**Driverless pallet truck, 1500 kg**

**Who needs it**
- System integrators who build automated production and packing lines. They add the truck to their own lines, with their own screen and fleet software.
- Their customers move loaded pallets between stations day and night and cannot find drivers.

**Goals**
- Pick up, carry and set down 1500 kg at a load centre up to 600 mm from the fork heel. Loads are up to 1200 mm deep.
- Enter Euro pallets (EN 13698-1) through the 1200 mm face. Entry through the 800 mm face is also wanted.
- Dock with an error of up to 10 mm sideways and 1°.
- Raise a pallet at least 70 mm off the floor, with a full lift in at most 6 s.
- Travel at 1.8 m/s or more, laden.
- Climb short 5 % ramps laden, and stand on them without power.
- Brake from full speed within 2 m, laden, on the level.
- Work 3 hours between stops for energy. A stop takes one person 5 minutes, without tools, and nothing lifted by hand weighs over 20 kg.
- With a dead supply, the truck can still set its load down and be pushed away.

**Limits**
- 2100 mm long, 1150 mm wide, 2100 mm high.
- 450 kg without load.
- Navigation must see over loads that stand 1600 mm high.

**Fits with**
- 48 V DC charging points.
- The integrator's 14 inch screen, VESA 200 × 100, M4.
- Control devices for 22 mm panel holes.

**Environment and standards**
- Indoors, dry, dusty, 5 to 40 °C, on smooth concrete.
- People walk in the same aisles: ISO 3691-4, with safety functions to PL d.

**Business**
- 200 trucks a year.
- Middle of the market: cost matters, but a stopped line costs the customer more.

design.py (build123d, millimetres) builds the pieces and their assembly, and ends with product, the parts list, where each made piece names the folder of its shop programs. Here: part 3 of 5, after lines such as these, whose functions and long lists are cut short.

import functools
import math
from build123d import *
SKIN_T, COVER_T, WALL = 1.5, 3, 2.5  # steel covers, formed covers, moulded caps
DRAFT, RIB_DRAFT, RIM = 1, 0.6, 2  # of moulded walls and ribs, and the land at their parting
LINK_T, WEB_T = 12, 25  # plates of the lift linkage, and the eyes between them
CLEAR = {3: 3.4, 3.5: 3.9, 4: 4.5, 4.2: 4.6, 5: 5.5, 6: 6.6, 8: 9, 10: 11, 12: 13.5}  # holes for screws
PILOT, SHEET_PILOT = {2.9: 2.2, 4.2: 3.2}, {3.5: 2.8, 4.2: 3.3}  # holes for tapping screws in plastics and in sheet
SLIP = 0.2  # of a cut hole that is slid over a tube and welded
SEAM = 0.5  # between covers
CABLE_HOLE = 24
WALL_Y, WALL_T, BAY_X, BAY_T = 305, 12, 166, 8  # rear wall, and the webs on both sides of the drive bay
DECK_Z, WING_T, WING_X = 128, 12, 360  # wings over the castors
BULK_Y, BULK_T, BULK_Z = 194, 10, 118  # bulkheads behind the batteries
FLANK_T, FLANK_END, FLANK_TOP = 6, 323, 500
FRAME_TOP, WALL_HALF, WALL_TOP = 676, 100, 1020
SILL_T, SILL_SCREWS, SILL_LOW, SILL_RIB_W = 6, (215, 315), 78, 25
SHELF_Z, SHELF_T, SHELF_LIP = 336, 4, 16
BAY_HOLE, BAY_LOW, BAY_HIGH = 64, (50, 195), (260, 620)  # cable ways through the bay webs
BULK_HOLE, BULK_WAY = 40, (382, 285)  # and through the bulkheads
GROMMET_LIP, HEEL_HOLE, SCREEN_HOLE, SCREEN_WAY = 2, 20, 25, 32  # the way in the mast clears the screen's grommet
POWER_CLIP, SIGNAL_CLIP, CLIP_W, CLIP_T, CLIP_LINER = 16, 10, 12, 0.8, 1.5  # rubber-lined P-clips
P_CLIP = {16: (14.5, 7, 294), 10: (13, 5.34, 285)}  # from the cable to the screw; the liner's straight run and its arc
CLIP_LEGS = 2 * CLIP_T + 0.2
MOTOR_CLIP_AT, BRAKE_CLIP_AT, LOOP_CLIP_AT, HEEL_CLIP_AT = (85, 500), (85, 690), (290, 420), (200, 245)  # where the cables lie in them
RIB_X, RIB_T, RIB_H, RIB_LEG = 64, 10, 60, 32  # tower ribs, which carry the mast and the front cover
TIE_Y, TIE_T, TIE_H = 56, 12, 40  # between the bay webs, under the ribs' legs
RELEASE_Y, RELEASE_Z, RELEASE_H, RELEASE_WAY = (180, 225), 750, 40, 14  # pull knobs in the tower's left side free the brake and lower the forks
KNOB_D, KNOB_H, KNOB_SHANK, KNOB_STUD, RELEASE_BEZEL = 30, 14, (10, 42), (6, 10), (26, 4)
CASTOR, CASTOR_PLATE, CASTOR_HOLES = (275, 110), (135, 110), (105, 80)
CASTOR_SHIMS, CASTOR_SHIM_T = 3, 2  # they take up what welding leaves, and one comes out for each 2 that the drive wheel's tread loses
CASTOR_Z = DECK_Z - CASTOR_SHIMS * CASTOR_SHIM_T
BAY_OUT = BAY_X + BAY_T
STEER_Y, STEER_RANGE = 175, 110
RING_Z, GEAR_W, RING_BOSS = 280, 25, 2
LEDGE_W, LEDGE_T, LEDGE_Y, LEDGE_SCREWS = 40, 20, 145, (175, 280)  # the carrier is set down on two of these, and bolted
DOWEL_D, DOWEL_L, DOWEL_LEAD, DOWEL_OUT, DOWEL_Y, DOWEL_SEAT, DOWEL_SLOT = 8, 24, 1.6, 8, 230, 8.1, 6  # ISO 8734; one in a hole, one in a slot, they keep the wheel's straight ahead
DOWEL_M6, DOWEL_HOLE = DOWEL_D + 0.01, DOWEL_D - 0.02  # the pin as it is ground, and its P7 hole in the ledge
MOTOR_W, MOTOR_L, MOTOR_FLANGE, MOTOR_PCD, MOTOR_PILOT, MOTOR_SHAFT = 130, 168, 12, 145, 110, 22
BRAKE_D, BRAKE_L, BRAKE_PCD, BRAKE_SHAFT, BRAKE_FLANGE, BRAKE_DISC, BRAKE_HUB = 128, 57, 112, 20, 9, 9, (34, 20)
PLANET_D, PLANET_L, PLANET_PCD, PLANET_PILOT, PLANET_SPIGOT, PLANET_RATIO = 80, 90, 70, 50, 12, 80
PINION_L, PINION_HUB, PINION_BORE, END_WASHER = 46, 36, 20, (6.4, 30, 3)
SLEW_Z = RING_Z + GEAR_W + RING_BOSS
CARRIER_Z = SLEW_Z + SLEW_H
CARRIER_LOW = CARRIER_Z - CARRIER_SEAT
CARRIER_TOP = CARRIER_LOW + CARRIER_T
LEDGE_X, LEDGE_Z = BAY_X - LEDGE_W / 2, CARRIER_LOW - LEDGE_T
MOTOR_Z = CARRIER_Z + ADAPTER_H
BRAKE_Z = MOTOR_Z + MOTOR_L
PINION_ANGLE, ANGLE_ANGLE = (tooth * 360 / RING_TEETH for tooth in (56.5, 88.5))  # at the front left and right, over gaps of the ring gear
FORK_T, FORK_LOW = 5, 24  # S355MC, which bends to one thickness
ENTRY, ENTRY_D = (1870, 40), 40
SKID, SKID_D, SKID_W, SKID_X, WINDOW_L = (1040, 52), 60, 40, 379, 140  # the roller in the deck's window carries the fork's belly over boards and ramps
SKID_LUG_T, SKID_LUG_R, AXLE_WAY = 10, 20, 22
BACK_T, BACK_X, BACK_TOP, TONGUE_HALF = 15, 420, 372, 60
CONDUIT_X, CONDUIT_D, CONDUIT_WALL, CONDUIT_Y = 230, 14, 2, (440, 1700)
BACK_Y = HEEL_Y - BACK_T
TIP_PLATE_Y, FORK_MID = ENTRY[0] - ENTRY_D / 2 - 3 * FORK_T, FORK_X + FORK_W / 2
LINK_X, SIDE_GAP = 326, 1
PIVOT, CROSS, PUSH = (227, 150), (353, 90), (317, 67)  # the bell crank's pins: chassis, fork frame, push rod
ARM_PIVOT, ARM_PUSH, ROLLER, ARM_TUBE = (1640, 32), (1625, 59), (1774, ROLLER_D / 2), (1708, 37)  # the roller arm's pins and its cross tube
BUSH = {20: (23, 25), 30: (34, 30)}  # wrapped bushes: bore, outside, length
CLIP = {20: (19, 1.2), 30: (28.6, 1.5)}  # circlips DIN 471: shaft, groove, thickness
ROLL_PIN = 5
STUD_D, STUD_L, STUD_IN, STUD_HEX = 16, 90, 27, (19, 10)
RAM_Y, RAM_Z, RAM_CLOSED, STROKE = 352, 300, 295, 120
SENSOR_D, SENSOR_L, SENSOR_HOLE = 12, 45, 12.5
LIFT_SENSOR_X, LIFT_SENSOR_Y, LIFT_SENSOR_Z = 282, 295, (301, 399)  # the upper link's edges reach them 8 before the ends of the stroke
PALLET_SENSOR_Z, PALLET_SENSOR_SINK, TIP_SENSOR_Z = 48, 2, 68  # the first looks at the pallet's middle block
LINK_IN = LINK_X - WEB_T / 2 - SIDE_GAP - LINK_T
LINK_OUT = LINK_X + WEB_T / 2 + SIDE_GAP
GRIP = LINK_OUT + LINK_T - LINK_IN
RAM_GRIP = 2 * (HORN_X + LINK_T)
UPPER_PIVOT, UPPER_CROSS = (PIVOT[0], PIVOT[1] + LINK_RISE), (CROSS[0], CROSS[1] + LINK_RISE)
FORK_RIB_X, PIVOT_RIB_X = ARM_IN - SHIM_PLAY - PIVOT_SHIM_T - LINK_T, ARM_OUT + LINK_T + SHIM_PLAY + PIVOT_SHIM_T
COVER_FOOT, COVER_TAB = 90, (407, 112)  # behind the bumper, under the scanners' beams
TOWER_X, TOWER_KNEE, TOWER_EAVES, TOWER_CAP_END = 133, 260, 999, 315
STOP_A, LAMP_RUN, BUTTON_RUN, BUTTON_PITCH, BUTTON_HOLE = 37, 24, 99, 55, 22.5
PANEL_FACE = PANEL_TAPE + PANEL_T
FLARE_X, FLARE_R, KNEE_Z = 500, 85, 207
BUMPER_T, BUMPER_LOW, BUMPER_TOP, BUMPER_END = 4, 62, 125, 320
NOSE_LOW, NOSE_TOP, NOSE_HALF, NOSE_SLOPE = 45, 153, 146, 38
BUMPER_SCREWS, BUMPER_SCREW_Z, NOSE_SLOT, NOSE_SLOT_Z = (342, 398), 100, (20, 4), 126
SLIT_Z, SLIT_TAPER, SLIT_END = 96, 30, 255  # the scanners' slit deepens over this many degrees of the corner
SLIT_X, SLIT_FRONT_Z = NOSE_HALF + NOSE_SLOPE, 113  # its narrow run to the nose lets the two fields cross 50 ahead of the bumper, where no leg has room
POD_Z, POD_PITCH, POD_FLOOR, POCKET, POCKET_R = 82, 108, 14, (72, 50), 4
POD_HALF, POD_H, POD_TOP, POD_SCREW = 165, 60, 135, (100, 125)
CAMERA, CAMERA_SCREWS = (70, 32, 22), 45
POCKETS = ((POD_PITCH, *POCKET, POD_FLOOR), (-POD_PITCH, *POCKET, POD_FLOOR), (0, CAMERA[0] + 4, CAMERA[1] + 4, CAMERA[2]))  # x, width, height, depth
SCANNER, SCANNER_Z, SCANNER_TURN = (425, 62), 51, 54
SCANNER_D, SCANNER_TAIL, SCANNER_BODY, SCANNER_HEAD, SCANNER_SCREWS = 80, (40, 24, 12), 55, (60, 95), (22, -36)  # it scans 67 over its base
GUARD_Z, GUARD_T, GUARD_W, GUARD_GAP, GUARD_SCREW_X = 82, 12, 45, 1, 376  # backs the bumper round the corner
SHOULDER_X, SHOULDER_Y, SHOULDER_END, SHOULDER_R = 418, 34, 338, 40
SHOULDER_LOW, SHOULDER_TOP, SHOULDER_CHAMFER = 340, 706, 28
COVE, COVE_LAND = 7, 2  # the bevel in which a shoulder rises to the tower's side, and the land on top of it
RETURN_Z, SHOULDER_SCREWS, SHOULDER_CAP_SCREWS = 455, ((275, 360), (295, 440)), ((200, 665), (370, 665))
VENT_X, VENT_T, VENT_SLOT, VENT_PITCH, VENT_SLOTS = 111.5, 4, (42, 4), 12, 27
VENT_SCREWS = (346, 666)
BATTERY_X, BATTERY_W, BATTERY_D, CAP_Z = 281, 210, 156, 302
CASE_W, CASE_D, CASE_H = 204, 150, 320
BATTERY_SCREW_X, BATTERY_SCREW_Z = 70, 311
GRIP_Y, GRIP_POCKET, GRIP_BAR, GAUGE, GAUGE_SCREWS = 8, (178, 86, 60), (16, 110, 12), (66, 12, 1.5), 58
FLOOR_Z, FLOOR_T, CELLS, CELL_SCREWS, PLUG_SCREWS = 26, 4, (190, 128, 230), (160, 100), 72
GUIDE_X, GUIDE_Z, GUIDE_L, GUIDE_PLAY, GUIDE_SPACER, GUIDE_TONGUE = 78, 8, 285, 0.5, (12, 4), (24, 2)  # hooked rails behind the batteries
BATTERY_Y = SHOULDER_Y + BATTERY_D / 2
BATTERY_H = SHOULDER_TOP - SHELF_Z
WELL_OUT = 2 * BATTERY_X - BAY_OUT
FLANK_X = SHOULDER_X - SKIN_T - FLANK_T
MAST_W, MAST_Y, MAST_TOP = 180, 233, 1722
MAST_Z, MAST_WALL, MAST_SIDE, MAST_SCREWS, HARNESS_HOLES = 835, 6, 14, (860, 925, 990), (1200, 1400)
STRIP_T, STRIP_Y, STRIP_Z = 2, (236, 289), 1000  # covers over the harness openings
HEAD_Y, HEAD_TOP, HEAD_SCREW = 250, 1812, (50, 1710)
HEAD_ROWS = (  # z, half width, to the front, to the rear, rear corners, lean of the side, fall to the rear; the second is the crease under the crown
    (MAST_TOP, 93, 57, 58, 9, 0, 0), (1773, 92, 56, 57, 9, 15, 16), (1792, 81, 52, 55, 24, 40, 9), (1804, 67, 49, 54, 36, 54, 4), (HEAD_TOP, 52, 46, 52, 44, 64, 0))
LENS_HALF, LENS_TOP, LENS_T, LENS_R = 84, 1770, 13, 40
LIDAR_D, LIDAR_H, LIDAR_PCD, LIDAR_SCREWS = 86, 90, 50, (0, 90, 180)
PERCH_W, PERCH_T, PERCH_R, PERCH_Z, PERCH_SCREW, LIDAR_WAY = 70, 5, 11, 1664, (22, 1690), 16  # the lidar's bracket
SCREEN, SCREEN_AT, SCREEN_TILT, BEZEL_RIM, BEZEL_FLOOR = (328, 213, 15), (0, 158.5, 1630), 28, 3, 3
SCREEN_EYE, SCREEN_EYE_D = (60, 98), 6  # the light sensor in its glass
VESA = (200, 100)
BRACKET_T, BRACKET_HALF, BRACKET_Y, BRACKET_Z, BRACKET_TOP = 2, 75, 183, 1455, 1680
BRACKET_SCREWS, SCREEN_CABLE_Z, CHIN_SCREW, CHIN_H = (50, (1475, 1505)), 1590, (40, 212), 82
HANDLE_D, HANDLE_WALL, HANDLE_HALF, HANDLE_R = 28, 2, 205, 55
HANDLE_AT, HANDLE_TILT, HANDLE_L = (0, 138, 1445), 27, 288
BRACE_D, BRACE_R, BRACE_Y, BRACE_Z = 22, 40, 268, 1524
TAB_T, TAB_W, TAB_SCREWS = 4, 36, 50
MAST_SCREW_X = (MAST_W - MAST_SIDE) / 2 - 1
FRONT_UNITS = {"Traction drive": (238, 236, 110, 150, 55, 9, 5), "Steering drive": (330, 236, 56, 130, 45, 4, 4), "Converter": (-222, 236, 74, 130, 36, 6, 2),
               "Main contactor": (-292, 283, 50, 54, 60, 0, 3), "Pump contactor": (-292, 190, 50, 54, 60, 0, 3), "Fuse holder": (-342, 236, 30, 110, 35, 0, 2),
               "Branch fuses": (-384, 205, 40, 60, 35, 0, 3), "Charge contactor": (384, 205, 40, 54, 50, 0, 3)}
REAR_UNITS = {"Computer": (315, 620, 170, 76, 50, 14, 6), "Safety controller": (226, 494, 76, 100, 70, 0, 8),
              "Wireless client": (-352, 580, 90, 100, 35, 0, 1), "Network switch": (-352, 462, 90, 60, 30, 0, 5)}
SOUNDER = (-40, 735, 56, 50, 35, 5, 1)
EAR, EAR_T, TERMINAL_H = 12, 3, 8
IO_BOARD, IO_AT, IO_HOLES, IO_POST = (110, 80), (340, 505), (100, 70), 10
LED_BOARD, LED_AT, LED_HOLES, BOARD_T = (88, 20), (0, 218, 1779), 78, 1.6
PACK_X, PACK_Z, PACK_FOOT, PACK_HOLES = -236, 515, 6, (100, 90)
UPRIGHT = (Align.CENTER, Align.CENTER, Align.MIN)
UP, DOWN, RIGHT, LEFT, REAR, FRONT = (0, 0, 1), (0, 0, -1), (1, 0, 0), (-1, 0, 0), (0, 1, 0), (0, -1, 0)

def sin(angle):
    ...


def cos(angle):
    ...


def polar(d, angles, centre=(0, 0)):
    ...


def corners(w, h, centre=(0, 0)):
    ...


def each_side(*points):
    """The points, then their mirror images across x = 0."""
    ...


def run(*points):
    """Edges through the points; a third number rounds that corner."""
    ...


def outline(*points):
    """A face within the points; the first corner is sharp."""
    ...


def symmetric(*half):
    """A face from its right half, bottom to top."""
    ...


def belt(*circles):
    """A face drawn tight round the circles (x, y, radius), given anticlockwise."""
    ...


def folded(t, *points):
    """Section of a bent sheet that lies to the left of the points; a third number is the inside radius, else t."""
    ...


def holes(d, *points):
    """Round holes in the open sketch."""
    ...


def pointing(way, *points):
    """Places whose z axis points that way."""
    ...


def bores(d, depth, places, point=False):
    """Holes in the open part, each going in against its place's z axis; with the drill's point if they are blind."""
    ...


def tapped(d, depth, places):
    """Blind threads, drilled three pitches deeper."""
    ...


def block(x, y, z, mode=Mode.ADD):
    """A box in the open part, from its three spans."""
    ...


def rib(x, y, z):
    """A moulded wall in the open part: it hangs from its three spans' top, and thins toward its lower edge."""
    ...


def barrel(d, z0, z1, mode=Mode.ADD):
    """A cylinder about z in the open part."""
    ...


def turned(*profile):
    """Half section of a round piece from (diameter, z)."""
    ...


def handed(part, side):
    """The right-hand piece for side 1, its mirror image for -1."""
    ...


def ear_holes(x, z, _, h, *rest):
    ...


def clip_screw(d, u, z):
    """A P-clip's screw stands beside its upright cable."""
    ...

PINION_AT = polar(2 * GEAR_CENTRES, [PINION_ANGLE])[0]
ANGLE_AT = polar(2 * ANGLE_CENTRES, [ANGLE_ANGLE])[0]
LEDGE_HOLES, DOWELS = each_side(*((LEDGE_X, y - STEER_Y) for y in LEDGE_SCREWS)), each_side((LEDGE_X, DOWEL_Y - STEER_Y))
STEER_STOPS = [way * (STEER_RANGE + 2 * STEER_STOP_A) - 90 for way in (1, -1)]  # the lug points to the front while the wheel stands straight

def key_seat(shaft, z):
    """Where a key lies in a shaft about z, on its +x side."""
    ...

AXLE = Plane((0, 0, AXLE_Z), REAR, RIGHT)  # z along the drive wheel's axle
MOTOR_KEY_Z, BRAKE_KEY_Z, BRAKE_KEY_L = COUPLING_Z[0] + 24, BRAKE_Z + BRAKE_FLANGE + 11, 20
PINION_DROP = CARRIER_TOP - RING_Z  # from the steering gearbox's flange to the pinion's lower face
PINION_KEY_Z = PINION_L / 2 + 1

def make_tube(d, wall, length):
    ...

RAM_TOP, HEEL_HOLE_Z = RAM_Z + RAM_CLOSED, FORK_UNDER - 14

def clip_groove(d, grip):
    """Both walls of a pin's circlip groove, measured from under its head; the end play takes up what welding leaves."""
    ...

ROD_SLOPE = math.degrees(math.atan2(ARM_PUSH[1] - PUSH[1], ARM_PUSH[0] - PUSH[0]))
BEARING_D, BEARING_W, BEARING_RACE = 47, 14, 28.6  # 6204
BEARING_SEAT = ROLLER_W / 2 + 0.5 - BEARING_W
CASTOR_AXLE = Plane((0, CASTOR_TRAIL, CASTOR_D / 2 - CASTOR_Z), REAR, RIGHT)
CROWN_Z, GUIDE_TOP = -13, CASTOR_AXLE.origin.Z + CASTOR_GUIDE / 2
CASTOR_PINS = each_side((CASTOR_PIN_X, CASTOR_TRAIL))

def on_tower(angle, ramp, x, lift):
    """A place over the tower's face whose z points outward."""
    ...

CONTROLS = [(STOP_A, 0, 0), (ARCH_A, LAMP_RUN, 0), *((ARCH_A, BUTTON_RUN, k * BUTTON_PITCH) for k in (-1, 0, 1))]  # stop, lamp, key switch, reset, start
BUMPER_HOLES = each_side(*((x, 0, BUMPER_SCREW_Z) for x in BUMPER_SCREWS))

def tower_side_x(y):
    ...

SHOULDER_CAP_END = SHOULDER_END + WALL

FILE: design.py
def shoulder_cap_body(depth=0):
    """The right shoulder cap as a solid, or what lies so deep under its skin."""
    eaves = SHOULDER_TOP - SHOULDER_CHAMFER

    def level(z):
        step, inner = max(z - eaves + 1.4 * depth, depth), SEAM + depth + (z - FRAME_TOP) * sin(DRAFT)
        front, rear = SHOULDER_Y + step, SHOULDER_CAP_END - depth - (step - depth) / 2
        return Plane.XY.offset(z) * outline((tower_side_x(front) + inner, front), (SHOULDER_X - step, front, SHOULDER_R - step), (SHOULDER_X - step, rear),
                                            (TOWER_X + inner, rear), (TOWER_X + inner, TOWER_KNEE))

    def cove(y, z):
        foot, land, low, top = tower_side_x(min(y, TOWER_KNEE)) + 3 * SEAM + depth, COVE_LAND - 0.4 * depth, z - 1.4 * depth - 1, z + COVE - 2 * depth
        return Plane.XZ.offset(-y) * outline((foot, low), (foot + land + top - low, low), (foot + land, top), (foot + SEAM / 2, top))

    with BuildPart() as body:
        loft([level(z) for z in (FRAME_TOP, eaves - 0.4 * depth, SHOULDER_TOP - depth)], ruled=True)
        start, brow, end = 2 + depth, SHOULDER_Y + SHOULDER_CHAMFER, SHOULDER_CAP_END - SHOULDER_CHAMFER / 2 - depth - 1
        loft([cove(SHOULDER_Y + start, eaves + start), *(cove(y, SHOULDER_TOP) for y in (brow, TOWER_KNEE, end))], ruled=True)  # up the chamfer and along the tower's side
        with BuildSketch(Plane.XY.offset(FRAME_TOP)):
            with Locations((BATTERY_X, 0)):
                RectangleRounded(WELL_OUT - BAY_OUT - 2 * SEAM + 2 * depth, 2 * (BULK_Y + depth), 3 + depth)
        extrude(amount=SHOULDER_TOP - FRAME_TOP + 1, taper=-DRAFT, mode=Mode.SUBTRACT)  # the battery's well
    return body.part


def make_shoulder_cap(side, drilled=True):
    skin, room, inside = shoulder_cap_body(), shoulder_cap_body(WALL), SHOULDER_X - SKIN_T - SLIP
    with BuildPart() as cap:
        add(skin)
        add(room, mode=Mode.SUBTRACT)
        rib((inside - WALL, inside), (SHOULDER_Y + SHOULDER_R + 10, BULK_Y - 10), (FRAME_TOP - 10, FRAME_TOP + 3))  # lip in the shoulder side
        rib((TOWER_X + 10, SHOULDER_X - 10), (SHOULDER_END, SHOULDER_CAP_END), (SHOULDER_CAP_SCREWS[0][1] - 9, FRAME_TOP))  # and one over its return
        if drilled:
            bores(CLEAR[4.2], WALL, pointing(REAR, *((x, SHOULDER_CAP_END, z) for x, z in SHOULDER_CAP_SCREWS)))
    return handed(cap.part, side)


VENT_L, VENT_W = FRAME_TOP - SHELF_Z, BAY_OUT - VENT_X


def make_vent_strip():
    """Lets cooling air into the drive bay; drawn on its back, from its inner edge."""
    with BuildPart() as strip:
        with BuildSketch():
            Rectangle(VENT_W, VENT_L, align=(Align.MIN, Align.CENTER))
        extrude(amount=VENT_T, taper=DRAFT)
        with BuildSketch():
            with Locations((VENT_SLOT[0] / 2 + 6, 0)), GridLocations(0, VENT_PITCH, 1, VENT_SLOTS):
                Rectangle(*VENT_SLOT)
        extrude(amount=VENT_T, taper=-30, mode=Mode.SUBTRACT)
        bores(CLEAR[4], VENT_T, [Pos(BAY_X + BAY_T / 2 - VENT_X, z - SHELF_Z - VENT_L / 2, VENT_T) for z in VENT_SCREWS])
    return strip.part


# ---------------------------------------------------------------- batteries, drawn about the middle of their foot

def make_battery_shell():
    """Half of the case."""
    x, y = CASE_W / 2, -CASE_D / 2
    with BuildPart() as shell:
        extrude(folded(SKIN_T, (-x, 0), (-x, y), (x, y), (x, 0)), CASE_H, dir=UP)
        bores(SHEET_PILOT[3.5], SKIN_T, pointing(FRONT, *each_side((BATTERY_SCREW_X, y, BATTERY_SCREW_Z))))
    return shell.part

def make_guide_strip(w, t):
    """A layer of a guide rail; its end at the origin leads in."""
    with BuildPart() as strip:
        extrude(outline((0, 0), (w - 4, 0), (w, 6), (w, GUIDE_L), (0, GUIDE_L)), t, dir=UP)
    return strip.part


def make_guide_spacer():
    return make_guide_strip(*GUIDE_SPACER)


def make_guide_tongue():
    return make_guide_strip(*GUIDE_TONGUE)


def make_battery_floor():
    with BuildPart() as floor:
        with BuildSketch():
            RectangleRounded(CASE_W - 2 * SKIN_T, CASE_D - 2 * SKIN_T, SKIN_T)
            with Locations((0, CASE_D / 2)):
                RectangleRounded(24, 44, 6, mode=Mode.SUBTRACT)  # cable way
            holes(CLEAR[5], *corners(*CELL_SCREWS))
            holes(4, *each_side((PLUG_SCREWS / 2, 0)))
        extrude(amount=FLOOR_T)
    return floor.part


BATTERY_SLOPE = Plane((0, (SHOULDER_CHAMFER - BATTERY_D) / 2, BATTERY_H - SHOULDER_CHAMFER / 2), RIGHT, (0, -1, 1))  # the cap's chamfer
GRIP_SCREWS = [(0, GRIP_Y + way * (GRIP_BAR[1] / 2 - 4.5)) for way in (1, -1)]
GRIP_Z = BATTERY_H - GRIP_BAR[2]


def battery_cap_body(depth=0):
    """The battery cap as a solid, or what lies so deep under its skin."""
    (w, d, h), (bar_w, bar_l, _) = GRIP_POCKET, GRIP_BAR
    with BuildPart() as body:
        with BuildSketch(Plane.XY.offset(CAP_Z)):
            RectangleRounded(BATTERY_W - 2 * depth, BATTERY_D - 2 * depth, 5 - depth)
        extrude(amount=BATTERY_H - CAP_Z - depth, taper=DRAFT)
        split(bisect_by=BATTERY_SLOPE.offset(-depth), keep=Keep.BOTTOM)
        for width, length, low, r in ((w, d, BATTERY_H - h, 5), (bar_w + 2 * SLIP, bar_l + 2 * SLIP, GRIP_Z, 0.5)):
            with BuildSketch(Plane.XY.offset(low - depth)):
                with Locations((0, GRIP_Y)):
                    RectangleRounded(width + 2 * depth, length + 2 * depth, r + depth)
            extrude(amount=BATTERY_H - low + 2 * depth, taper=-DRAFT, mode=Mode.SUBTRACT)
    return body.part


def make_battery_cap(drilled=True):
    """Fingers go down into its pocket and close round the bar across it."""
    skin, room = battery_cap_body(), battery_cap_body(WALL)
    with BuildPart() as cap:
        add(skin)
        add(room, mode=Mode.SUBTRACT)
        bores(CLEAR[4], WALL, [Pos(*p, GRIP_Z) for p in GRIP_SCREWS])
        if drilled:
            for way in (1, -1):
                bores(CLEAR[3.5], 2 * WALL, pointing((0, way, 0), *each_side((BATTERY_SCREW_X, way * BATTERY_D / 2, BATTERY_SCREW_Z))))
            bores(6, WALL, [BATTERY_SLOPE.location])
            bores(CLEAR[3], WALL, [BATTERY_SLOPE.location * Pos(*p) for p in each_side((GAUGE_SCREWS / 2, 0))])
    return cap.part


def make_grip_bar():
    w, length, h = GRIP_BAR
    with BuildPart() as bar:
        with BuildSketch(Plane.XZ):
            RectangleRounded(w, h, 2, align=(Align.CENTER, Align.MIN))
        extrude(amount=length / 2, both=True)
        tapped(4, 7, pointing(DOWN, *((0, y - GRIP_Y, 0) for _, y in GRIP_SCREWS)))
    return bar.part


def make_battery_gauge():
    with BuildPart() as gauge:
        Box(*GAUGE, align=UPRIGHT)
        with Locations((0, 0, GAUGE[2])), GridLocations(10, 0, 5, 1):
            Box(7, 4, 0.8, mode=Mode.SUBTRACT)
        bores(CLEAR[3], GAUGE[2], pointing(DOWN, *each_side((GAUGE_SCREWS / 2, 0))))
    return gauge.part


def cell_threads():
    return pointing(DOWN, *corners(*CELL_SCREWS)) + pointing(UP, *each_side((CELL_SCREWS[0] / 2, 0, CELLS[2])))


def make_cell_module():
    with BuildPart() as module:
        with BuildSketch():
            RectangleRounded(*CELLS[:2], 5)
        extrude(amount=CELLS[2])
        bores(5, 10, cell_threads())
        bores(6, 4, pointing(DOWN, *each_side((PLUG_SCREWS / 2, 0))))
    return module.part


def make_management_board():
    with BuildPart() as board:
        Box(CELL_SCREWS[0] + 12, 30, EAR_T, align=UPRIGHT)
        Box(CELL_SCREWS[0] - 14, 90, 14, align=UPRIGHT)
        with Locations((0, 0, 14)), GridLocations(12, 0, 11, 1):
            Box(4, 60, 6, mode=Mode.SUBTRACT)
        bores(CLEAR[5], EAR_T, pointing(DOWN, *each_side((CELL_SCREWS[0] / 2, 0))))
    return board.part


def make_battery_connector(pins):
    """The half on the shelf has shrouded sockets behind funnels; the tapered pins of the other stand within the battery's skirt."""
    face, tip = 10 if pins else FLOOR_Z - 10.5, FLOOR_Z - 5
    with BuildPart() as half:
        with BuildSketch():
            RectangleRounded(PLUG_SCREWS + 16, 40, 5)
            holes(CLEAR[4], *each_side((PLUG_SCREWS / 2, 0)))
        extrude(amount=4)
        Box(56, 32, face, align=UPRIGHT)
        for x in (16, -16):
            profile = [(0, face), (8, face), (8, tip - 3), (5, tip), (0, tip)] if pins else [(0, 4), (8.1, 4), (8.1, face - 1.5), (11, face), (0, face)]
            revolve(Pos(x, 0) * turned(*profile), Axis((x, 0, 0), UP), mode=Mode.ADD if pins else Mode.SUBTRACT)
    return half.part


# ---------------------------------------------------------------- bumper

def make_bumper():
    x, y, cx = FLARE_X + BUMPER_T, -BUMPER_T, FLARE_X - FLARE_R
    root = NOSE_HALF + NOSE_SLOPE
    front = symmetric((NOSE_HALF, NOSE_LOW), (root - 10, NOSE_LOW, 25), (root + 12, BUMPER_LOW, 10), (x, BUMPER_LOW), (x, BUMPER_TOP), (root, BUMPER_TOP), (NOSE_HALF, NOSE_TOP, 6))
    radial = lambda a, z: Plane((cx, FLARE_R, 0), (sin(a), -cos(a), 0), (-cos(a), -sin(a), 0)) * outline((FLARE_R - 5, z), (FLARE_R + 10, z), (FLARE_R + 10, NOSE_TOP), (FLARE_R - 5, NOSE_TOP))
    with BuildPart() as slit:
        block((SLIT_X, cx), (2 * y, -y), (SLIT_FRONT_Z, NOSE_TOP))
        loft([radial(SLIT_TAPER * k / 4, SLIT_FRONT_Z + (SLIT_Z - SLIT_FRONT_Z) * k / 4) for k in range(5)])
        revolve(radial(SLIT_TAPER, SLIT_Z), Axis((cx, FLARE_R, 0), UP), 90 - SLIT_TAPER)
        block((FLARE_X - 5, FLARE_X + 10), (FLARE_R, SLIT_END), (SLIT_Z, NOSE_TOP))
    with BuildPart() as bumper:
        extrude(folded(BUMPER_T, (-x, BUMPER_END), (-x, y, FLARE_R), (x, y, FLARE_R), (x, BUMPER_END)), NOSE_TOP, dir=UP)
        extrude(Plane.XZ * front, BUMPER_END, both=True, mode=Mode.INTERSECT)
        add([slit.part, slit.part.mirror(Plane.YZ)], mode=Mode.SUBTRACT)
        with BuildSketch(Plane.XZ):
            for x, w, h, _ in POCKETS:
                with Locations((x, POD_Z)):
                    RectangleRounded(w, h, POCKET_R)
            with Locations(*((hole[0], hole[2]) for hole in BUMPER_HOLES)):
                Circle(CLEAR[6] / 2)
            with Locations((0, NOSE_SLOT_Z)):
                RectangleRounded(*NOSE_SLOT, 1)
        extrude(amount=BUMPER_T, mode=Mode.SUBTRACT)
    return bumper.part


def pod_pockets(depth=0):
    """The pod's pockets as solids, grown by so much."""
    with BuildPart() as pockets:
        for x, w, h, floor in POCKETS:
            with BuildSketch(Plane((x, 0, POD_Z), LEFT, REAR)):
                RectangleRounded(w + 2 * depth, h + 2 * depth, POCKET_R + depth)
            extrude(amount=floor + depth, taper=DRAFT)
    return pockets.part


def make_sensor_pod(drilled=True):
    """Lies between bumper and sill: stop button, depth camera and charging socket stand in its pockets."""
    cups, pockets = pod_pockets(COVER_T), pod_pockets()
    with BuildPart() as pod:
        extrude(Plane.XZ * symmetric((POD_HALF, POD_Z - POD_H / 2), (POD_HALF, POD_TOP - 22, 6), (POD_HALF - 22, POD_TOP, 6)), COVER_T, dir=REAR)
        add(cups)
        add(pockets, mode=Mode.SUBTRACT)
        bores(BUTTON_HOLE, COVER_T, pointing(FRONT, *each_side((POD_PITCH, POD_FLOOR, POD_Z))))
        bores(14, COVER_T, pointing(FRONT, (0, CAMERA[2], POD_Z)))
        bores(CLEAR[3], COVER_T, pointing(FRONT, *each_side((CAMERA_SCREWS / 2, CAMERA[2], POD_Z))))
        if drilled:
            with Locations(*pointing(FRONT, *each_side((POD_SCREW[0], 0, POD_SCREW[1])))):
                CounterSinkHole(CLEAR[4] / 2, 2.24 * 4 / 2, COVER_T, counter_sink_angle=90)
    return pod.part


# ---------------------------------------------------------------- mast

HANDLE = Plane(HANDLE_AT, RIGHT, (0, -cos(HANDLE_TILT), sin(HANDLE_TILT)))  # y runs up the loop
HANDLE_END = tuple(HANDLE.from_local_coords((0, HANDLE_L)))[1:]
TAB_X = MAST_W / 2 + TAB_T
TAB_HOLES = [(HANDLE_END[0] - TAB_SCREWS / 2, HANDLE_END[1]), (BRACE_Y, BRACE_Z + TAB_SCREWS / 2), (BRACE_Y, BRACE_Z - TAB_SCREWS / 2), (HANDLE_END[0] + TAB_SCREWS / 2, HANDLE_END[1])]
STRIP_SCREW = (BRACE_Y, STRIP_Z + 12)


def mast_section():
    half, recess, (near, far) = MAST_W / 2, MAST_W / 2 - STRIP_T, STRIP_Y
    with BuildSketch() as section:
        add(symmetric((half, MAST_Y), (half, near), (recess, near), (recess, far), (half, far), (half, WALL_Y, 5)))
        with Locations((0, (MAST_Y + WALL_Y) / 2)):
            RectangleRounded(MAST_W - 2 * MAST_SIDE, WALL_Y - MAST_Y - 2 * MAST_WALL, 4, mode=Mode.SUBTRACT)
    return section.sketch


def make_mast():
    section = mast_section()
    with BuildPart() as mast:
        extrude(Pos(0, 0, MAST_Z) * section, MAST_TOP - MAST_Z, dir=UP)
        for way in (1, -1):
            bores(CABLE_HOLE, MAST_SIDE, pointing((way, 0, 0), *((way * MAST_W / 2, BRACE_Y, z) for z in HARNESS_HOLES)))
            bores(5, MAST_SIDE, pointing((way, 0, 0), *((way * MAST_W / 2, y, z) for y, z in (*TAB_HOLES, STRIP_SCREW))))
        tapped(6, 16, pointing(REAR, *each_side(*((MAST_SCREW_X, WALL_Y, z) for z in MAST_SCREWS))))
        bores(4, MAST_WALL, pointing(REAR, *each_side((HEAD_SCREW[0], WALL_Y, HEAD_SCREW[1]))))
        bores(5, MAST_WALL, pointing(FRONT, *each_side(*((BRACKET_SCREWS[0], MAST_Y, z) for z in BRACKET_SCREWS[1]))))
        bores(CLEAR[5], MAST_WALL, pointing(REAR, *each_side((PERCH_SCREW[0], WALL_Y, PERCH_SCREW[1]))))
        bores(SCREEN_WAY, MAST_WALL, pointing(FRONT, (0, MAST_Y, SCREEN_CABLE_Z)))
    return mast.part


def make_harness_cover():
    near, far = STRIP_Y[0] + SLIP, STRIP_Y[1] - SLIP
    with BuildPart() as strip:
        with BuildSketch():
            add(outline((near, STRIP_Z), (far, STRIP_Z), (far, MAST_TOP), (near, MAST_TOP)))
            holes(CLEAR[5], *TAB_HOLES[:3], STRIP_SCREW)
        extrude(amount=STRIP_T)
    return strip.part


def head_section(z, half, front, rear, r, fall):
    front, rear = front / cos(fall), rear / cos(fall)
    back = run((half, 0), (half, rear, r), (-half, rear, r), (-half, 0))
    return Pos(0, HEAD_Y, z) * Rot(X=-fall) * Face(Wire([*back, Edge.make_ellipse(half, front, start_angle=180, end_angle=360)]))


def head_body(depth=0):
    """The mast head as a solid, or what lies so deep under its skin."""
    rows = [head_section(z - depth * (1 if z == HEAD_TOP else sin(a)), half - depth * cos(a), front - depth, rear - depth, r - depth, fall)
            for z, half, front, rear, r, a, fall in HEAD_ROWS]
    with BuildPart() as body:
        loft(rows[:2], ruled=True)
        loft(rows[1:])
    return body.part


def arch(step):
    """The light window's arch from the front to the mast, so far inside its outer edge."""
    half = LENS_HALF - step
    return extrude(Plane.XZ * symmetric((half + 2, MAST_TOP), (half, LENS_TOP - step, LENS_R - step)), MAST_Y - SEAM, dir=REAR, mode=Mode.PRIVATE)


LIGHT_WAY = Plane((0, MAST_Y, LED_AT[2] - 4), RIGHT, (0, -cos(15), -sin(15))).offset(6).location  # drilled up through the arch


def make_mast_head(drilled=True):
    """A hood whose cross wall stands on the mast's front, and whose tongue is screwed to its back."""
    skin, middle, room = (head_body(depth) for depth in (0, COVER_T / 2, COVER_T))
    with BuildPart() as cross_wall:
        rib((-MAST_W, MAST_W), (MAST_Y - 0.7, MAST_Y + 2.5), (MAST_TOP, HEAD_TOP))
        add(middle, mode=Mode.INTERSECT)
    with BuildPart() as head:
        add(skin)
        add([room, arch(0)], mode=Mode.SUBTRACT)
        add(cross_wall.part)
        rib((-HEAD_SCREW[0] - 15, HEAD_SCREW[0] + 15), (WALL_Y, WALL_Y + COVER_T), (HEAD_SCREW[1] - 9, MAST_TOP))
        bores(CLEAR[4], COVER_T, [Pos(*p, HEAD_TOP) for p in polar(LIDAR_PCD, LIDAR_SCREWS, (0, HEAD_Y))])
        bores(LIDAR_WAY, COVER_T, [Pos(0, HEAD_Y, HEAD_TOP)])
        if drilled:
            bores(CLEAR[4], COVER_T, pointing(REAR, *each_side((HEAD_SCREW[0], WALL_Y + COVER_T, HEAD_SCREW[1]))))
            bores(8, 14, [LIGHT_WAY])
    return head.part


def make_lidar_bracket():
    """Stands in the mast and carries the lidar, with the head's roof clamped between them."""
    back, top, tip = WALL_Y - MAST_WALL, HEAD_TOP - COVER_T, MAST_Y + 4
    with BuildPart() as bracket:
        extrude(Plane.YZ * folded(PERCH_T, (back, PERCH_Z), (back, top, PERCH_R), (tip, top)), PERCH_W / 2, both=True)
        with BuildSketch(Plane.XY.offset(top)):
            with Locations((0, tip)):
                SlotCenterToCenter(2 * (HEAD_Y - tip), LIDAR_WAY, rotation=90)
        extrude(amount=-PERCH_T, mode=Mode.SUBTRACT)
        bores(CLEAR[4], PERCH_T, [Pos(*p, top) for p in polar(LIDAR_PCD, LIDAR_SCREWS, (0, HEAD_Y))])
        bores(5, PERCH_T, pointing(REAR, *each_side((PERCH_SCREW[0], back, PERCH_SCREW[1]))))
    return bracket.part


def make_light_window():
    """Lines the arch, and carries the light board on two posts."""
    skin, posts = head_body(), each_side((LED_HOLES / 2, LED_AT[1]))
    with BuildPart() as lens:
        add(arch(0.1))
        add(arch(LENS_T), mode=Mode.SUBTRACT)
        add(skin, mode=Mode.INTERSECT)
        with Locations(*posts):
            barrel(7, LENS_TOP - 1, LED_AT[2] - BOARD_T)
        bores(PILOT[2.9], 9, [Pos(*p, LED_AT[2] - BOARD_T) for p in posts])
    return lens.part


GLASS = Plane(SCREEN_AT, RIGHT, (0, -cos(SCREEN_TILT), sin(SCREEN_TILT)))  # the screen's face, y up it
SCREEN_BACK = GLASS.offset(-SCREEN[2])
BEZEL_R = 8


def make_screen_bezel():
    w, h, depth = SCREEN
    with BuildPart() as bezel:
        with BuildSketch():
            RectangleRounded(w, h, BEZEL_R)
            holes(CLEAR[4], *corners(*VESA))
            holes(CABLE_HOLE, (0, 0))
        extrude(amount=depth)
        with BuildSketch(Plane.XY.offset(BEZEL_FLOOR)):
            RectangleRounded(w - 2 * BEZEL_RIM, h - 2 * BEZEL_RIM, BEZEL_R - BEZEL_RIM + 1)
        extrude(amount=depth, mode=Mode.SUBTRACT)
    return bezel.part


def make_touch_screen():
    w, h, depth = SCREEN
    with BuildPart() as screen:
        with BuildSketch():
            RectangleRounded(w - 2 * BEZEL_RIM - 2 * SLIP, h - 2 * BEZEL_RIM - 2 * SLIP, BEZEL_R - BEZEL_RIM + 1)
        extrude(amount=depth - BEZEL_FLOOR)
        bores(4, 8, pointing(DOWN, *corners(*VESA)))  # VESA 200 x 100
        bores(SCREEN_EYE_D, 0.5, [Pos(*SCREEN_EYE, depth - BEZEL_FLOOR)])
    return screen.part


def make_screen_bracket():
    """A channel on the mast, with two flanges behind the screen and a tab for the chin cover."""
    t, x, span, wide = BRACKET_T, BRACKET_HALF, VESA[1] / 2 + 10, VESA[0] / 2 + 10
    at = lambda up, under: tuple(SCREEN_BACK.from_local_coords((0, up, -under)))[1:]
    profile = outline((MAST_Y, BRACKET_Z + 2 * t + 1), (MAST_Y, BRACKET_TOP), (MAST_Y - 12, BRACKET_TOP), at(span, 4 * t), at(span, 2 * t), at(-span, 2 * t), at(-span, 4 * t),
                      (BRACKET_Y, BRACKET_Z + CHIN_H), (BRACKET_Y, BRACKET_Z + 2 * t + 1))
    flange = Plane(SCREEN_BACK.origin, RIGHT, SCREEN_BACK.y_dir) * folded(t, (wide, t), (x, t), (x, 3 * t))
    with BuildPart() as bracket:
        extrude(folded(t, (x, 0), (x, MAST_Y), (-x, MAST_Y), (-x, 0)), BRACKET_TOP, dir=UP)
        extrude(Plane.YZ * profile, x, both=True, mode=Mode.INTERSECT)
        for face in (flange, flange.mirror(Plane.YZ)):
            extrude(face, span, both=True)
        extrude(Plane.YZ * folded(t, (CHIN_SCREW[1] - 10, BRACKET_Z), (MAST_Y, BRACKET_Z), (MAST_Y, BRACKET_Z + 4 * t)), CHIN_SCREW[0] + 15, both=True)
        bores(CLEAR[4], t, [SCREEN_BACK.location * Pos(*p) for p in corners(*VESA)])
        bores(CLEAR[5], t, pointing(REAR, *each_side(*((BRACKET_SCREWS[0], MAST_Y, z) for z in BRACKET_SCREWS[1]))))
        bores(SCREEN_HOLE, t, pointing(REAR, (0, MAST_Y, SCREEN_CABLE_Z)))
        bores(SHEET_PILOT[4.2], t, pointing(DOWN, *each_side((*CHIN_SCREW, BRACKET_Z))))
    return bracket.part


def make_chin_cover():
    front, low = BRACKET_Y - BRACKET_T, BRACKET_Z - BRACKET_T
    with BuildPart() as cover:
        extrude(Plane.YZ * folded(BRACKET_T, (front, low + CHIN_H), (front, low), (MAST_Y - 1, low)), BRACKET_HALF, both=True)
        bores(CLEAR[4.2], BRACKET_T, pointing(DOWN, *each_side((*CHIN_SCREW, low))))
    return cover.part


def bent_tube(plane, d, *points):
    path = plane * Wire(run(*points))
    with BuildPart() as tube:
        with BuildSketch(Plane(path @ 0, z_dir=path % 0)):
            Circle(d / 2)
            Circle(d / 2 - HANDLE_WALL, mode=Mode.SUBTRACT)
        sweep(path=path)
    return tube.part


HANDLE_PATH = [(TAB_X, HANDLE_L), (HANDLE_HALF, HANDLE_L, HANDLE_R), (HANDLE_HALF, 0, HANDLE_R), (-HANDLE_HALF, 0, HANDLE_R), (-HANDLE_HALF, HANDLE_L, HANDLE_R), (-TAB_X, HANDLE_L)]
BRACE_MEETS = HANDLE_AT[1] + (BRACE_Z - HANDLE_AT[2]) * math.tan(math.radians(HANDLE_TILT))
BRACE_PLANE, BRACE_PATH = Plane.XY.offset(BRACE_Z), [(TAB_X, BRACE_Y), (HANDLE_HALF, BRACE_Y, BRACE_R), (HANDLE_HALF, BRACE_MEETS + 3)]


def make_handle():
    return bent_tube(Plane.XY, HANDLE_D, *HANDLE_PATH)


def make_brace(side):
    """Its front end is notched to sit on the handle."""
    tube = bent_tube(BRACE_PLANE, BRACE_D, *BRACE_PATH)
    with BuildPart() as brace:
        add(tube)
        with Locations(*pointing(HANDLE.y_dir, (HANDLE_HALF, BRACE_MEETS, BRACE_Z))):
            Cylinder(HANDLE_D / 2, 4 * BRACE_D, mode=Mode.SUBTRACT)
    return handed(brace.part, side)


def make_handle_tab():
    with BuildPart() as tab:
        with BuildSketch():
            RectangleRounded(TAB_SCREWS + 16, TAB_W, 10)
            holes(CLEAR[5], *each_side((TAB_SCREWS / 2, 0)))
            holes(6, (0, 0))  # vents the tube while it is welded
        extrude(amount=TAB_T)
    return tab.part


# ---------------------------------------------------------------- boards, sensors and controls

def make_io_board():
    with BuildPart() as board:
        with BuildSketch():
            Rectangle(*IO_BOARD)
            holes(3.2, *corners(*IO_HOLES))
        extrude(amount=BOARD_T)
    return board.part


def make_light_board():
    with BuildPart() as board:
        with BuildSketch():
            Rectangle(*LED_BOARD)
            holes(3.2, *each_side((LED_HOLES / 2, 0)))
        extrude(amount=BOARD_T)
    return board.part


def make_unit(w, h, depth, fins, poles):
    """A boxed unit on a plate with two ears; its terminals and sockets are on its face."""
    with BuildPart() as unit:
        with BuildSketch():
            RectangleRounded(min(w, 40), h + 2 * EAR, 4)
            holes(CLEAR[5], *ear_holes(0, 0, w, h))
        extrude(amount=EAR_T)
        with BuildSketch():
            RectangleRounded(w, h, 3)
        extrude(amount=depth)
        if fins:
            with Locations((0, h / 4, depth)), GridLocations(w / (fins + 1), 0, fins, 1):
                Box(3, h / 3, 12, mode=Mode.SUBTRACT)
        with Locations(*((*p, depth) for p in terminals(w, h, poles))):
            Box(min(16, w / poles - 2), 14, TERMINAL_H, align=UPRIGHT)
    return unit.part


def terminals(w, h, count):
    return [(w * (k + 0.5) / count - w / 2, 12 - h / 2) for k in range(count)]


def make_lidar():
    with BuildPart() as lidar:
        revolve(turned((0, 0), (LIDAR_D, 0), (LIDAR_D, 30), (LIDAR_D - 2, 31), (LIDAR_D - 2, LIDAR_H - 3), (LIDAR_D - 8, LIDAR_H), (0, LIDAR_H)), Axis.Z)
        bores(4, 10, pointing(DOWN, *polar(LIDAR_PCD, LIDAR_SCREWS)))
    return lidar.part


def scanner_threads():
    return pointing(DOWN, *((x, 0, 0) for x in SCANNER_SCREWS))


def make_scanner():
    """Its field is centred on +x; the plug stands on its tail."""
    (back, aside, r), (d, top) = SCANNER_TAIL, SCANNER_HEAD
    with BuildPart() as scanner:
        with BuildSketch():
            add(belt((0, 0, SCANNER_D / 2), (-back, aside, r), (-back, -aside, r)))
        extrude(amount=SCANNER_BODY)
        revolve(turned((0, SCANNER_BODY), (SCANNER_D - 8, SCANNER_BODY), (d, top - 3), (d - 6, top), (0, top)), Axis.Z)
        bores(5, 10, scanner_threads())
    return scanner.part


def make_camera():
    with BuildPart() as camera:
        with BuildSketch():
            RectangleRounded(*CAMERA[:2], 4)
        extrude(amount=CAMERA[2])
        with Locations((0, 0, CAMERA[2])):
            Box(26, 22, 3, mode=Mode.SUBTRACT)
            with GridLocations(48, 0, 2, 1):
                Cylinder(5, 3, mode=Mode.SUBTRACT)
        bores(3, 6, pointing(DOWN, *each_side((CAMERA_SCREWS / 2, 0))))
    return camera.part


def make_sensor():
    """M12 barrel, its face on z = 0."""
    with BuildPart() as sensor:
        barrel(SENSOR_D, -SENSOR_L, 0)
        barrel(8, -SENSOR_L - 5, 0)
    return sensor.part


CONTROL_D, CONTROL_L, CONTROL_THREAD = 22, 40, 16  # for the 22 mm holes of IEC 60947-5-1


def make_control(bezel, high):
    """The body of a panel control, its bezel on z = 0."""
    with BuildPart() as control:
        revolve(turned((0, -CONTROL_L), (CONTROL_D - 2, -CONTROL_L), (CONTROL_D - 2, -CONTROL_THREAD), (CONTROL_D, -CONTROL_THREAD), (CONTROL_D, 0), (bezel, 0), (bezel, high - 1),
                       (bezel - 2, high), (0, high)), Axis.Z)
    return control.part


def make_push_button():
    with BuildPart() as button:
        add(make_control(32, 3))
        barrel(25, 3, 5)
    return button.part


def make_key_switch():
    with BuildPart() as switch:
        add(make_control(32, 4))
        block((-1.2, 1.2), (-7, 7), (-4, 4), Mode.SUBTRACT)
    return switch.part


def make_status_lamp():
    return make_control(26, 3)


def make_charging_socket():
    with BuildPart() as socket:
        add(make_control(38, 12))
        barrel(28, 6, 12, Mode.SUBTRACT)
        with PolarLocations(8, 3):
            barrel(5, -4, 6, Mode.SUBTRACT)
    return socket.part


def release_threads():
    return [Pos(0, 0, RELEASE_BEZEL[1])]


def make_release():
    """The panel end of a pull cable, drawn with its plunger home"""
    with BuildPart() as control:
        add(make_control(*RELEASE_BEZEL))
        bores(KNOB_STUD[0], KNOB_STUD[1] + 2, release_threads())
    return control.part


def make_release_knob():
    (shank, reach), (stud, length) = KNOB_SHANK, KNOB_STUD
    with BuildPart() as knob:
        barrel(KNOB_D, reach, reach + KNOB_H)
        fillet(knob.edges().filter_by(GeomType.CIRCLE), 5)
        barrel(shank, 0, reach)
        barrel(stud, -length, 0)
    return knob.part


STOP_COLLAR, LABEL_T = 8, 1


def make_stop_body():
    return make_control(29, STOP_COLLAR)


def make_stop_head():
    with BuildPart() as head:
        barrel(36, 0, 12)
        fillet(head.edges().group_by(Axis.Z)[-1], 7)
    return head.part


def make_stop_label():
    return make_tube(54, (54 - BUTTON_HOLE) / 2, LABEL_T)


# ---------------------------------------------------------------- standard parts

HEADS = {"ISO4762": {3: (5.5, 3), 4: (7, 4), 5: (8.5, 5), 6: (10, 6), 8: (13, 8), 10: (16, 10), 12: (18, 12)},
         "ISO7380": {3: (5.7, 1.65), 4: (7.6, 2.2), 5: (9.5, 2.75), 6: (10.5, 3.3)},
         "TAPPING": {2.9: (5.5, 2.4), 3.5: (6.6, 2.9), 4.2: (8, 3.5)}}


@functools.cache
def make_screw(standard, d, length):
    with BuildPart() as screw:
        if standard == "ISO10642":
            revolve(turned((0, 0), (2.24 * d, 0), (d, -0.62 * d), (d, -length), (0, -length)), Axis.Z)
            top = 0
        else:
            head, top = HEADS[standard][d]
            crown = 0.9 * head if standard == "ISO4762" else 0.6 * head
            side = 0.9 * top if standard == "ISO4762" else 0.2 * top if standard == "ISO7380" else 0.55 * top
            revolve(turned((0, top), (crown, top), (head, side), (head, 0), (d, 0), (d, -length), (0, -length)), Axis.Z)
        with BuildSketch(Plane.XY.offset(top)):
            RegularPolygon(0.4 * d if standard == "ISO4762" else 0.3 * d, 6, major_radius=False)
        extrude(amount=-0.4 * d, mode=Mode.SUBTRACT)
    return screw.part


def make_nut(d, flats, high):
    with BuildPart() as nut:
        with BuildSketch():
            RegularPolygon(flats / 2, 6, major_radius=False)
            Circle(d / 2, mode=Mode.SUBTRACT)
        extrude(amount=high)
    return nut.part


def make_standoff(d, flats, length, stud):
    with BuildPart() as post:
        with BuildSketch():
            RegularPolygon(flats / 2, 6, major_radius=False)
        extrude(amount=length)
        barrel(d, -stud, 0)
        barrel(d, length - stud - 1, length, Mode.SUBTRACT)
    return post.part


def make_stud():
    with BuildPart() as stud:
        barrel(STUD_D, -STUD_L, 0)
        with BuildSketch(Plane.XY.offset(-STUD_L / 2)):
            RegularPolygon(STUD_HEX[0] / 2, 6, major_radius=False)
        extrude(amount=STUD_HEX[1] / 2, both=True)
    return stud.part


def make_bush(d):
    return make_tube(BUSH[d][0], (BUSH[d][0] - d) / 2, BUSH[d][1])


def make_circlip(d):
    inner, t = CLIP[d][0] / 2, CLIP[d][1]
    with BuildPart() as clip:
        with BuildSketch():
            with Locations((0, 0.5)):
                Circle(inner + 2)
            with Locations((0, -inner)):
                Rectangle(11, 7)
            Circle(inner, mode=Mode.SUBTRACT)
            Rectangle(3.6, d, align=(Align.CENTER, Align.MAX), mode=Mode.SUBTRACT)
        extrude(amount=t)
    return clip.part


def make_spring_pin(length):
    with BuildPart() as pin:
        barrel(ROLL_PIN, -length, 0)
        barrel(ROLL_PIN - 2, -length, 0, Mode.SUBTRACT)
        block((-0.3, 0.3), (-ROLL_PIN, 0), (-length, 0), Mode.SUBTRACT)
    return pin.part


def make_dowel():
    with BuildPart() as dowel:
        revolve(turned((0, 0), (DOWEL_M6 - 2 * DOWEL_LEAD * sin(15) / cos(15), 0), (DOWEL_M6, DOWEL_LEAD), (DOWEL_M6, DOWEL_L), (0, DOWEL_L)), Axis.Z)
        fillet(dowel.edges().group_by(Axis.Z)[-1], 0.08 * DOWEL_D)
    return dowel.part


def make_grommet(hole, bore, t, rim):
    """For a plate from z = -t to 0."""
    lip = GROMMET_LIP
    with BuildPart() as grommet:
        with Locations((0, 0, lip / 2), (0, 0, -t - lip / 2)):
            Cylinder(rim / 2, lip)
        fillet(grommet.edges(), 0.4 * lip)
        barrel(hole, -t, 0)
        barrel(bore, -t - lip, lip, Mode.SUBTRACT)
        fillet(grommet.edges().filter_by(GeomType.CIRCLE).filter_by(lambda edge: abs(edge.radius - bore / 2) < 0.01), 0.2 * lip)
    return grommet.part


def make_clip_band(d):
    """The cable runs along y above x = 0, and the screw stands at +x."""
    screw, end = P_CLIP[d][0], P_CLIP[d][0] + CLIP_W / 2
    r, bend = d / 2 + CLIP_LINER + CLIP_T / 2, 1.5 + CLIP_T / 2
    centre, leg = r + CLIP_T / 2, CLIP_LEGS - CLIP_T / 2
    fall = math.degrees(math.asin((centre - leg - bend) / (r + bend)))
    knee = (r + bend) * cos(fall)
    with BuildPart() as band:
        with BuildLine(Plane.XZ) as path:
            Line((end, CLIP_T / 2), (0, CLIP_T / 2))
            CenterArc((0, centre), r, -90, -270 - fall)
            CenterArc((knee, leg + bend), bend, 180 - fall, 90 + fall)
            Line((knee, leg), (end, leg))
        with BuildSketch(Plane((end, 0, CLIP_T / 2), REAR, LEFT)):
            Rectangle(CLIP_W, CLIP_T)
        sweep(path=path.line)
        with Locations((screw, 0)):
            Cylinder(5.3 / 2, 10, mode=Mode.SUBTRACT)
        fillet(band.edges().filter_by(Axis.Z).group_by(Axis.X)[-1], 0.4 * CLIP_W)
    return band.part


def make_clip_liner(d):
    """A rubber channel that grips the band's edges."""
    _, straight, arc = P_CLIP[d]
    with BuildPart() as liner:
        with BuildSketch(Plane.YZ) as channel:
            with Locations((0, CLIP_LINER / 2)):
                Rectangle(CLIP_W + 2.4, 2 * CLIP_T + CLIP_LINER)
            with Locations((0, CLIP_T / 2)):
                Rectangle(CLIP_W + 0.1, CLIP_T + 0.1, mode=Mode.SUBTRACT)
            with Locations((0, -0.5)):
                Rectangle(CLIP_W - 4, 1.2, mode=Mode.SUBTRACT)
        extrude(amount=straight)
        revolve(channel.sketch, Axis((0, 0, d / 2 + CLIP_LINER + CLIP_T), REAR), arc)
        split(bisect_by=Plane.XY)
    return liner.part


def make_washer(bore, d, t):
    return make_tube(d, (d - bore) / 2, t)


# ---------------------------------------------------------------- where every copy stands

def along(x, t):
    """A pair of plates in the y-z plane, the right one from x outward."""
    return [Plane.YZ.offset(x).location, Plane.YZ.offset(-x - t).location]


def across(y, t):
    """A plate in the x-z plane, from y rearward."""
    return Plane.XZ.offset(-y - t).location


def paired(*places):
    """The places, then their mirror images, for pieces that are symmetric about their own x-z plane."""
    flip = lambda v: (-v.X, v.Y, v.Z)
    return [*places, *(Plane(flip(p.origin), flip(p.x_dir), flip(p.z_dir)).location for p in map(Plane, places))]


def turned_over(t, *places):
    """The places, then their mirror images, for flat plates of thickness t."""
    flip = lambda v: Vector(-v.X, v.Y, v.Z)
    return [*places, *(Plane(flip(p.origin + p.z_dir * t), flip(p.x_dir), -flip(p.z_dir)).location for p in map(Plane, places))]


def on(frames, *places):
    return [frame * place for frame in frames for place in places]


def lying(z, points, way=UP):
    return pointing(way, *((x, y, z) for x, y in points))


def crosswise(x, *points, way=RIGHT):
    """Pairs of round pieces across the truck, at (y, z)."""
    return paired(*pointing(way, *((x, y, z) for y, z in points)))


def clip_seat(pin, d, grip):
    return pin * Pos(0, 0, clip_groove(d, grip)[1] + 0.05)


HERE = [Location()]
STEER = Pos(0, STEER_Y)
PLANET = STEER * Pos(*PINION_AT, CARRIER_TOP) * Rot(0, 0, PINION_ANGLE + 180)  # its x points to the steering axis
PINION = PLANET * Pos(0, 0, -PINION_DROP)
ANGLE = STEER * Pos(*ANGLE_AT, CARRIER_TOP) * Rot(0, 0, ANGLE_ANGLE + 180)
CASTORS = [Pos(x, y, CASTOR_Z) for x, y in each_side(CASTOR)]
BATTERIES = [Pos(x, y, SHELF_Z) for x, y in each_side((BATTERY_X, BATTERY_Y))]
RAM = Pos(0, RAM_Y, RAM_Z)

RODS = [place * Pos(*PUSH) * Rot(0, 0, ROD_SLOPE) for place in along(LINK_X - WEB_T / 2, WEB_T)]
PACK = Plane((PACK_X, BULK_Y + BULK_T, PACK_Z), LEFT, REAR).location
IO = Plane((IO_AT[0], BULK_Y + BULK_T + IO_POST, IO_AT[1]), LEFT, REAR).location
LIGHT = Plane(LED_AT, RIGHT, DOWN).location
UNITS = {**{name: (size, Plane((size[0], BULK_Y, size[1]), RIGHT, FRONT).location) for name, size in FRONT_UNITS.items()},
         **{name: (size, Plane((size[0], BULK_Y + BULK_T, size[1]), LEFT, REAR).location) for name, size in REAR_UNITS.items()},
         "Sounder": (SOUNDER, Plane((SOUNDER[0], WALL_Y, SOUNDER[1]), RIGHT, FRONT).location)}
STOPS = [on_tower(*CONTROLS[0], PANEL_FACE + LABEL_T), Plane((-POD_PITCH, POD_FLOOR, POD_Z), RIGHT, FRONT).location]
CHARGE = Plane((POD_PITCH, POD_FLOOR, POD_Z), RIGHT, FRONT).location
PANEL_NUT, SENSOR_NUT, LOCK_NUT = (CONTROL_D, 25, 3), (SENSOR_D, 17, 4), (STUD_D, 24, 8)
RELEASES = pointing(LEFT, *((-WALL_HALF, y, RELEASE_Z) for y in RELEASE_Y))
SENSOR_TIP = LINK_IN - 2
TIP_SENSORS = pointing(REAR, *each_side((CONDUIT_X, TIP_PLATE_Y + FORK_T, TIP_SENSOR_Z)))
LINK_PINS = [*crosswise(LINK_OUT + LINK_T, PIVOT), *crosswise(LINK_IN, PUSH, way=LEFT), *crosswise(LINK_OUT + LINK_T, UPPER_PIVOT),
             *crosswise(LINK_IN, UPPER_CROSS, way=LEFT), *pointing(RIGHT, (GRIP / 2, RAM_Y, RAM_Z))]
RAM_PIN = pointing(RIGHT, (RAM_GRIP / 2, RAM_Y, RAM_TOP))[0]
ROLLERS, ARM_PIVOTS = crosswise(LINK_X, ROLLER), crosswise(0, ARM_PIVOT)
BEARINGS = on(ROLLERS, Pos(0, 0, -BEARING_SEAT - BEARING_W), Pos(0, 0, BEARING_SEAT))
ENTRIES = crosswise(FORK_MID, ENTRY)
SKID_IN, SKID_OUT = SKID_X - SKID_W / 2 - SIDE_GAP - SKID_LUG_T, SKID_X + SKID_W / 2 + SIDE_GAP
ARM_ROLL_PIN_L = 40
GROMMETS = {  # hole, bore, plate, rim, places
    "Bay grommet": (BAY_HOLE, BAY_HOLE - 8, BAY_T, BAY_HOLE + 4, crosswise(BAY_OUT, BAY_LOW, BAY_HIGH)),
    "Bulkhead grommet": (BULK_HOLE, BULK_HOLE - 8, BULK_T, BULK_HOLE + 4, pointing(REAR, *each_side((BULK_WAY[0], BULK_Y + BULK_T, BULK_WAY[1])))),
    "Heel grommet": (HEEL_HOLE, HEEL_HOLE - 5, BACK_T, HEEL_HOLE + 4, pointing(FRONT, *each_side((CONDUIT_X, BACK_Y, HEEL_HOLE_Z)))),
    "Screen grommet": (SCREEN_HOLE, SCREEN_HOLE - 6, BRACKET_T, SCREEN_HOLE + 6, pointing(REAR, (0, MAST_Y, SCREEN_CABLE_Z)))}
POWER_CLIPS = [Plane((BAY_X, *clip_screw(POWER_CLIP, *MOTOR_CLIP_AT)), REAR, LEFT).location]
SIGNAL_CLIPS = [Plane((BAY_OUT, *clip_screw(SIGNAL_CLIP, *LOOP_CLIP_AT)), REAR, RIGHT).location,
                *(across(y, 0) * Pos(*clip_screw(SIGNAL_CLIP, *at)) for y, at in ((WALL_Y, BRAKE_CLIP_AT), (BACK_Y, HEEL_CLIP_AT)))]


def guide_layer(under, t):
    """For each battery: a strip of the two rails on its back, then of the two on the bulkhead, which hook into them."""
    fixed_x = GUIDE_X - GUIDE_TONGUE[0] - GUIDE_SPACER[0] - GUIDE_PLAY
    moving = Plane((GUIDE_X, CASE_D / 2 + under, GUIDE_Z), LEFT, REAR).location
    fixed_rail = Plane((fixed_x, BULK_Y - BATTERY_Y - under - t, GUIDE_Z + GUIDE_L), RIGHT, REAR).location
    return on(BATTERIES, *turned_over(t, moving), *turned_over(t, fixed_rail))


PLACES = {
    # chassis
    "Rear wall": [across(WALL_Y, WALL_T)], "Bay web": along(BAY_X, BAY_T), "Bulkhead right": [across(BULK_Y, BULK_T)], "Bulkhead left": [across(BULK_Y, BULK_T)],
    "Wing": turned_over(WING_T, Pos(0, 0, DECK_Z)), "Shelf": BATTERIES, "Link web": along(LINK_X - WEB_T / 2, WEB_T), "Flank": along(FLANK_X, FLANK_T),
    "End plate": turned_over(FLANK_T, across(FLANK_END - FLANK_T, FLANK_T)), "Scanner plate": along(WING_X - FLANK_T, FLANK_T),
    "Scanner tray": turned_over(FLANK_T, Pos(0, 0, SCANNER_Z - FLANK_T)), "Corner guard": turned_over(GUARD_T, Pos(0, 0, GUARD_Z)),
    "Release bracket": along(WALL_HALF - BAY_T, BAY_T)[1:], "Ledge dowel": on([STEER], *lying(CARRIER_LOW + DOWEL_OUT - DOWEL_L, DOWELS)),
    "Ledge": turned_over(LEDGE_T, Pos(0, 0, LEDGE_Z)), "Cross tie": [across(TIE_Y, TIE_T)], "Gutter": HERE,
    "Cylinder lug": along(GRIP / 2 - LINK_T, LINK_T), "Tower rib": along(RIB_X - RIB_T / 2, RIB_T), "Sensor bracket": along(LIFT_SENSOR_X, FLANK_T)[:1],
    "Sill": [across(COVER_T, SILL_T)], "Sill rib": turned_over(SILL_T, Pos(0, 0, COVER_TAB[1] - SILL_T)), "Web bush": crosswise(LINK_X - WEB_T / 2, PIVOT, UPPER_PIVOT),
    "Castor shim": on(CASTORS, *(Pos(0, 0, k * CASTOR_SHIM_T) for k in range(CASTOR_SHIMS))),
    "Castor plate": CASTORS, "Castor fork": CASTORS, "Castor slide": CASTORS, "Spring": on(CASTORS, *lying(GUIDE_TOP, CASTOR_PINS)), "Castor wheel": on(CASTORS, CASTOR_AXLE.location),
    # drive unit
    "Steering stop": on([STEER], *(Pos(0, 0, CARRIER_TOP) * Rot(0, 0, a) for a in STEER_STOPS)),
    "Drive carrier": [STEER * Pos(0, 0, CARRIER_LOW)], "Angle encoder": [ANGLE], "Angle pinion": [ANGLE],
    "Steering bearing outer ring": [STEER * Pos(0, 0, SLEW_Z)], "Steering bearing inner ring": [STEER * Pos(0, 0, SLEW_Z)],
    "Ring gear": [STEER * Pos(0, 0, RING_Z)], "Motor adapter": [STEER * Pos(0, 0, CARRIER_Z)], "Pinion": [PINION], "Pinion washer": [PINION * Pos(0, 0, -END_WASHER[2])],
    "Steering gearbox": [PLANET], "Steering output": [PLANET], "Steering motor": [PLANET * Pos(0, 0, PLANET_L) * Rot(0, 0, 90)], "Steering rotor": [PLANET * Pos(0, 0, PLANET_L)],
    "Gearbox housing": [STEER], "Gearbox input": [STEER], "Gearbox layshaft": [STEER], "Gearbox hub": [STEER],
    "Wheel rim": [STEER * AXLE.location], "Wheel tyre": [STEER * AXLE.location],
    "Traction motor": [STEER * Pos(0, 0, MOTOR_Z)], "Traction rotor": [STEER * Pos(0, 0, MOTOR_Z)],
    "Brake": [STEER * Pos(0, 0, BRAKE_Z)], "Brake disc": [STEER * Pos(0, 0, BRAKE_Z)],
    "Encoder": [STEER * Pos(0, 0, BRAKE_Z + BRAKE_L)], "Encoder disc": [STEER * Pos(0, 0, BRAKE_Z + BRAKE_L)],
    "Motor key": [STEER * key_seat(MOTOR_SHAFT, MOTOR_KEY_Z).location], "Brake key": [STEER * key_seat(BRAKE_SHAFT, BRAKE_KEY_Z).location],
    "Pinion key": [PINION * key_seat(PINION_BORE, PINION_KEY_Z).location],
    # fork frame
    "Back plate": [across(BACK_Y, BACK_T)], "Fork right": HERE, "Fork left": HERE, "Fork rib": along(FORK_RIB_X, LINK_T), "Pivot rib": along(PIVOT_RIB_X, LINK_T),
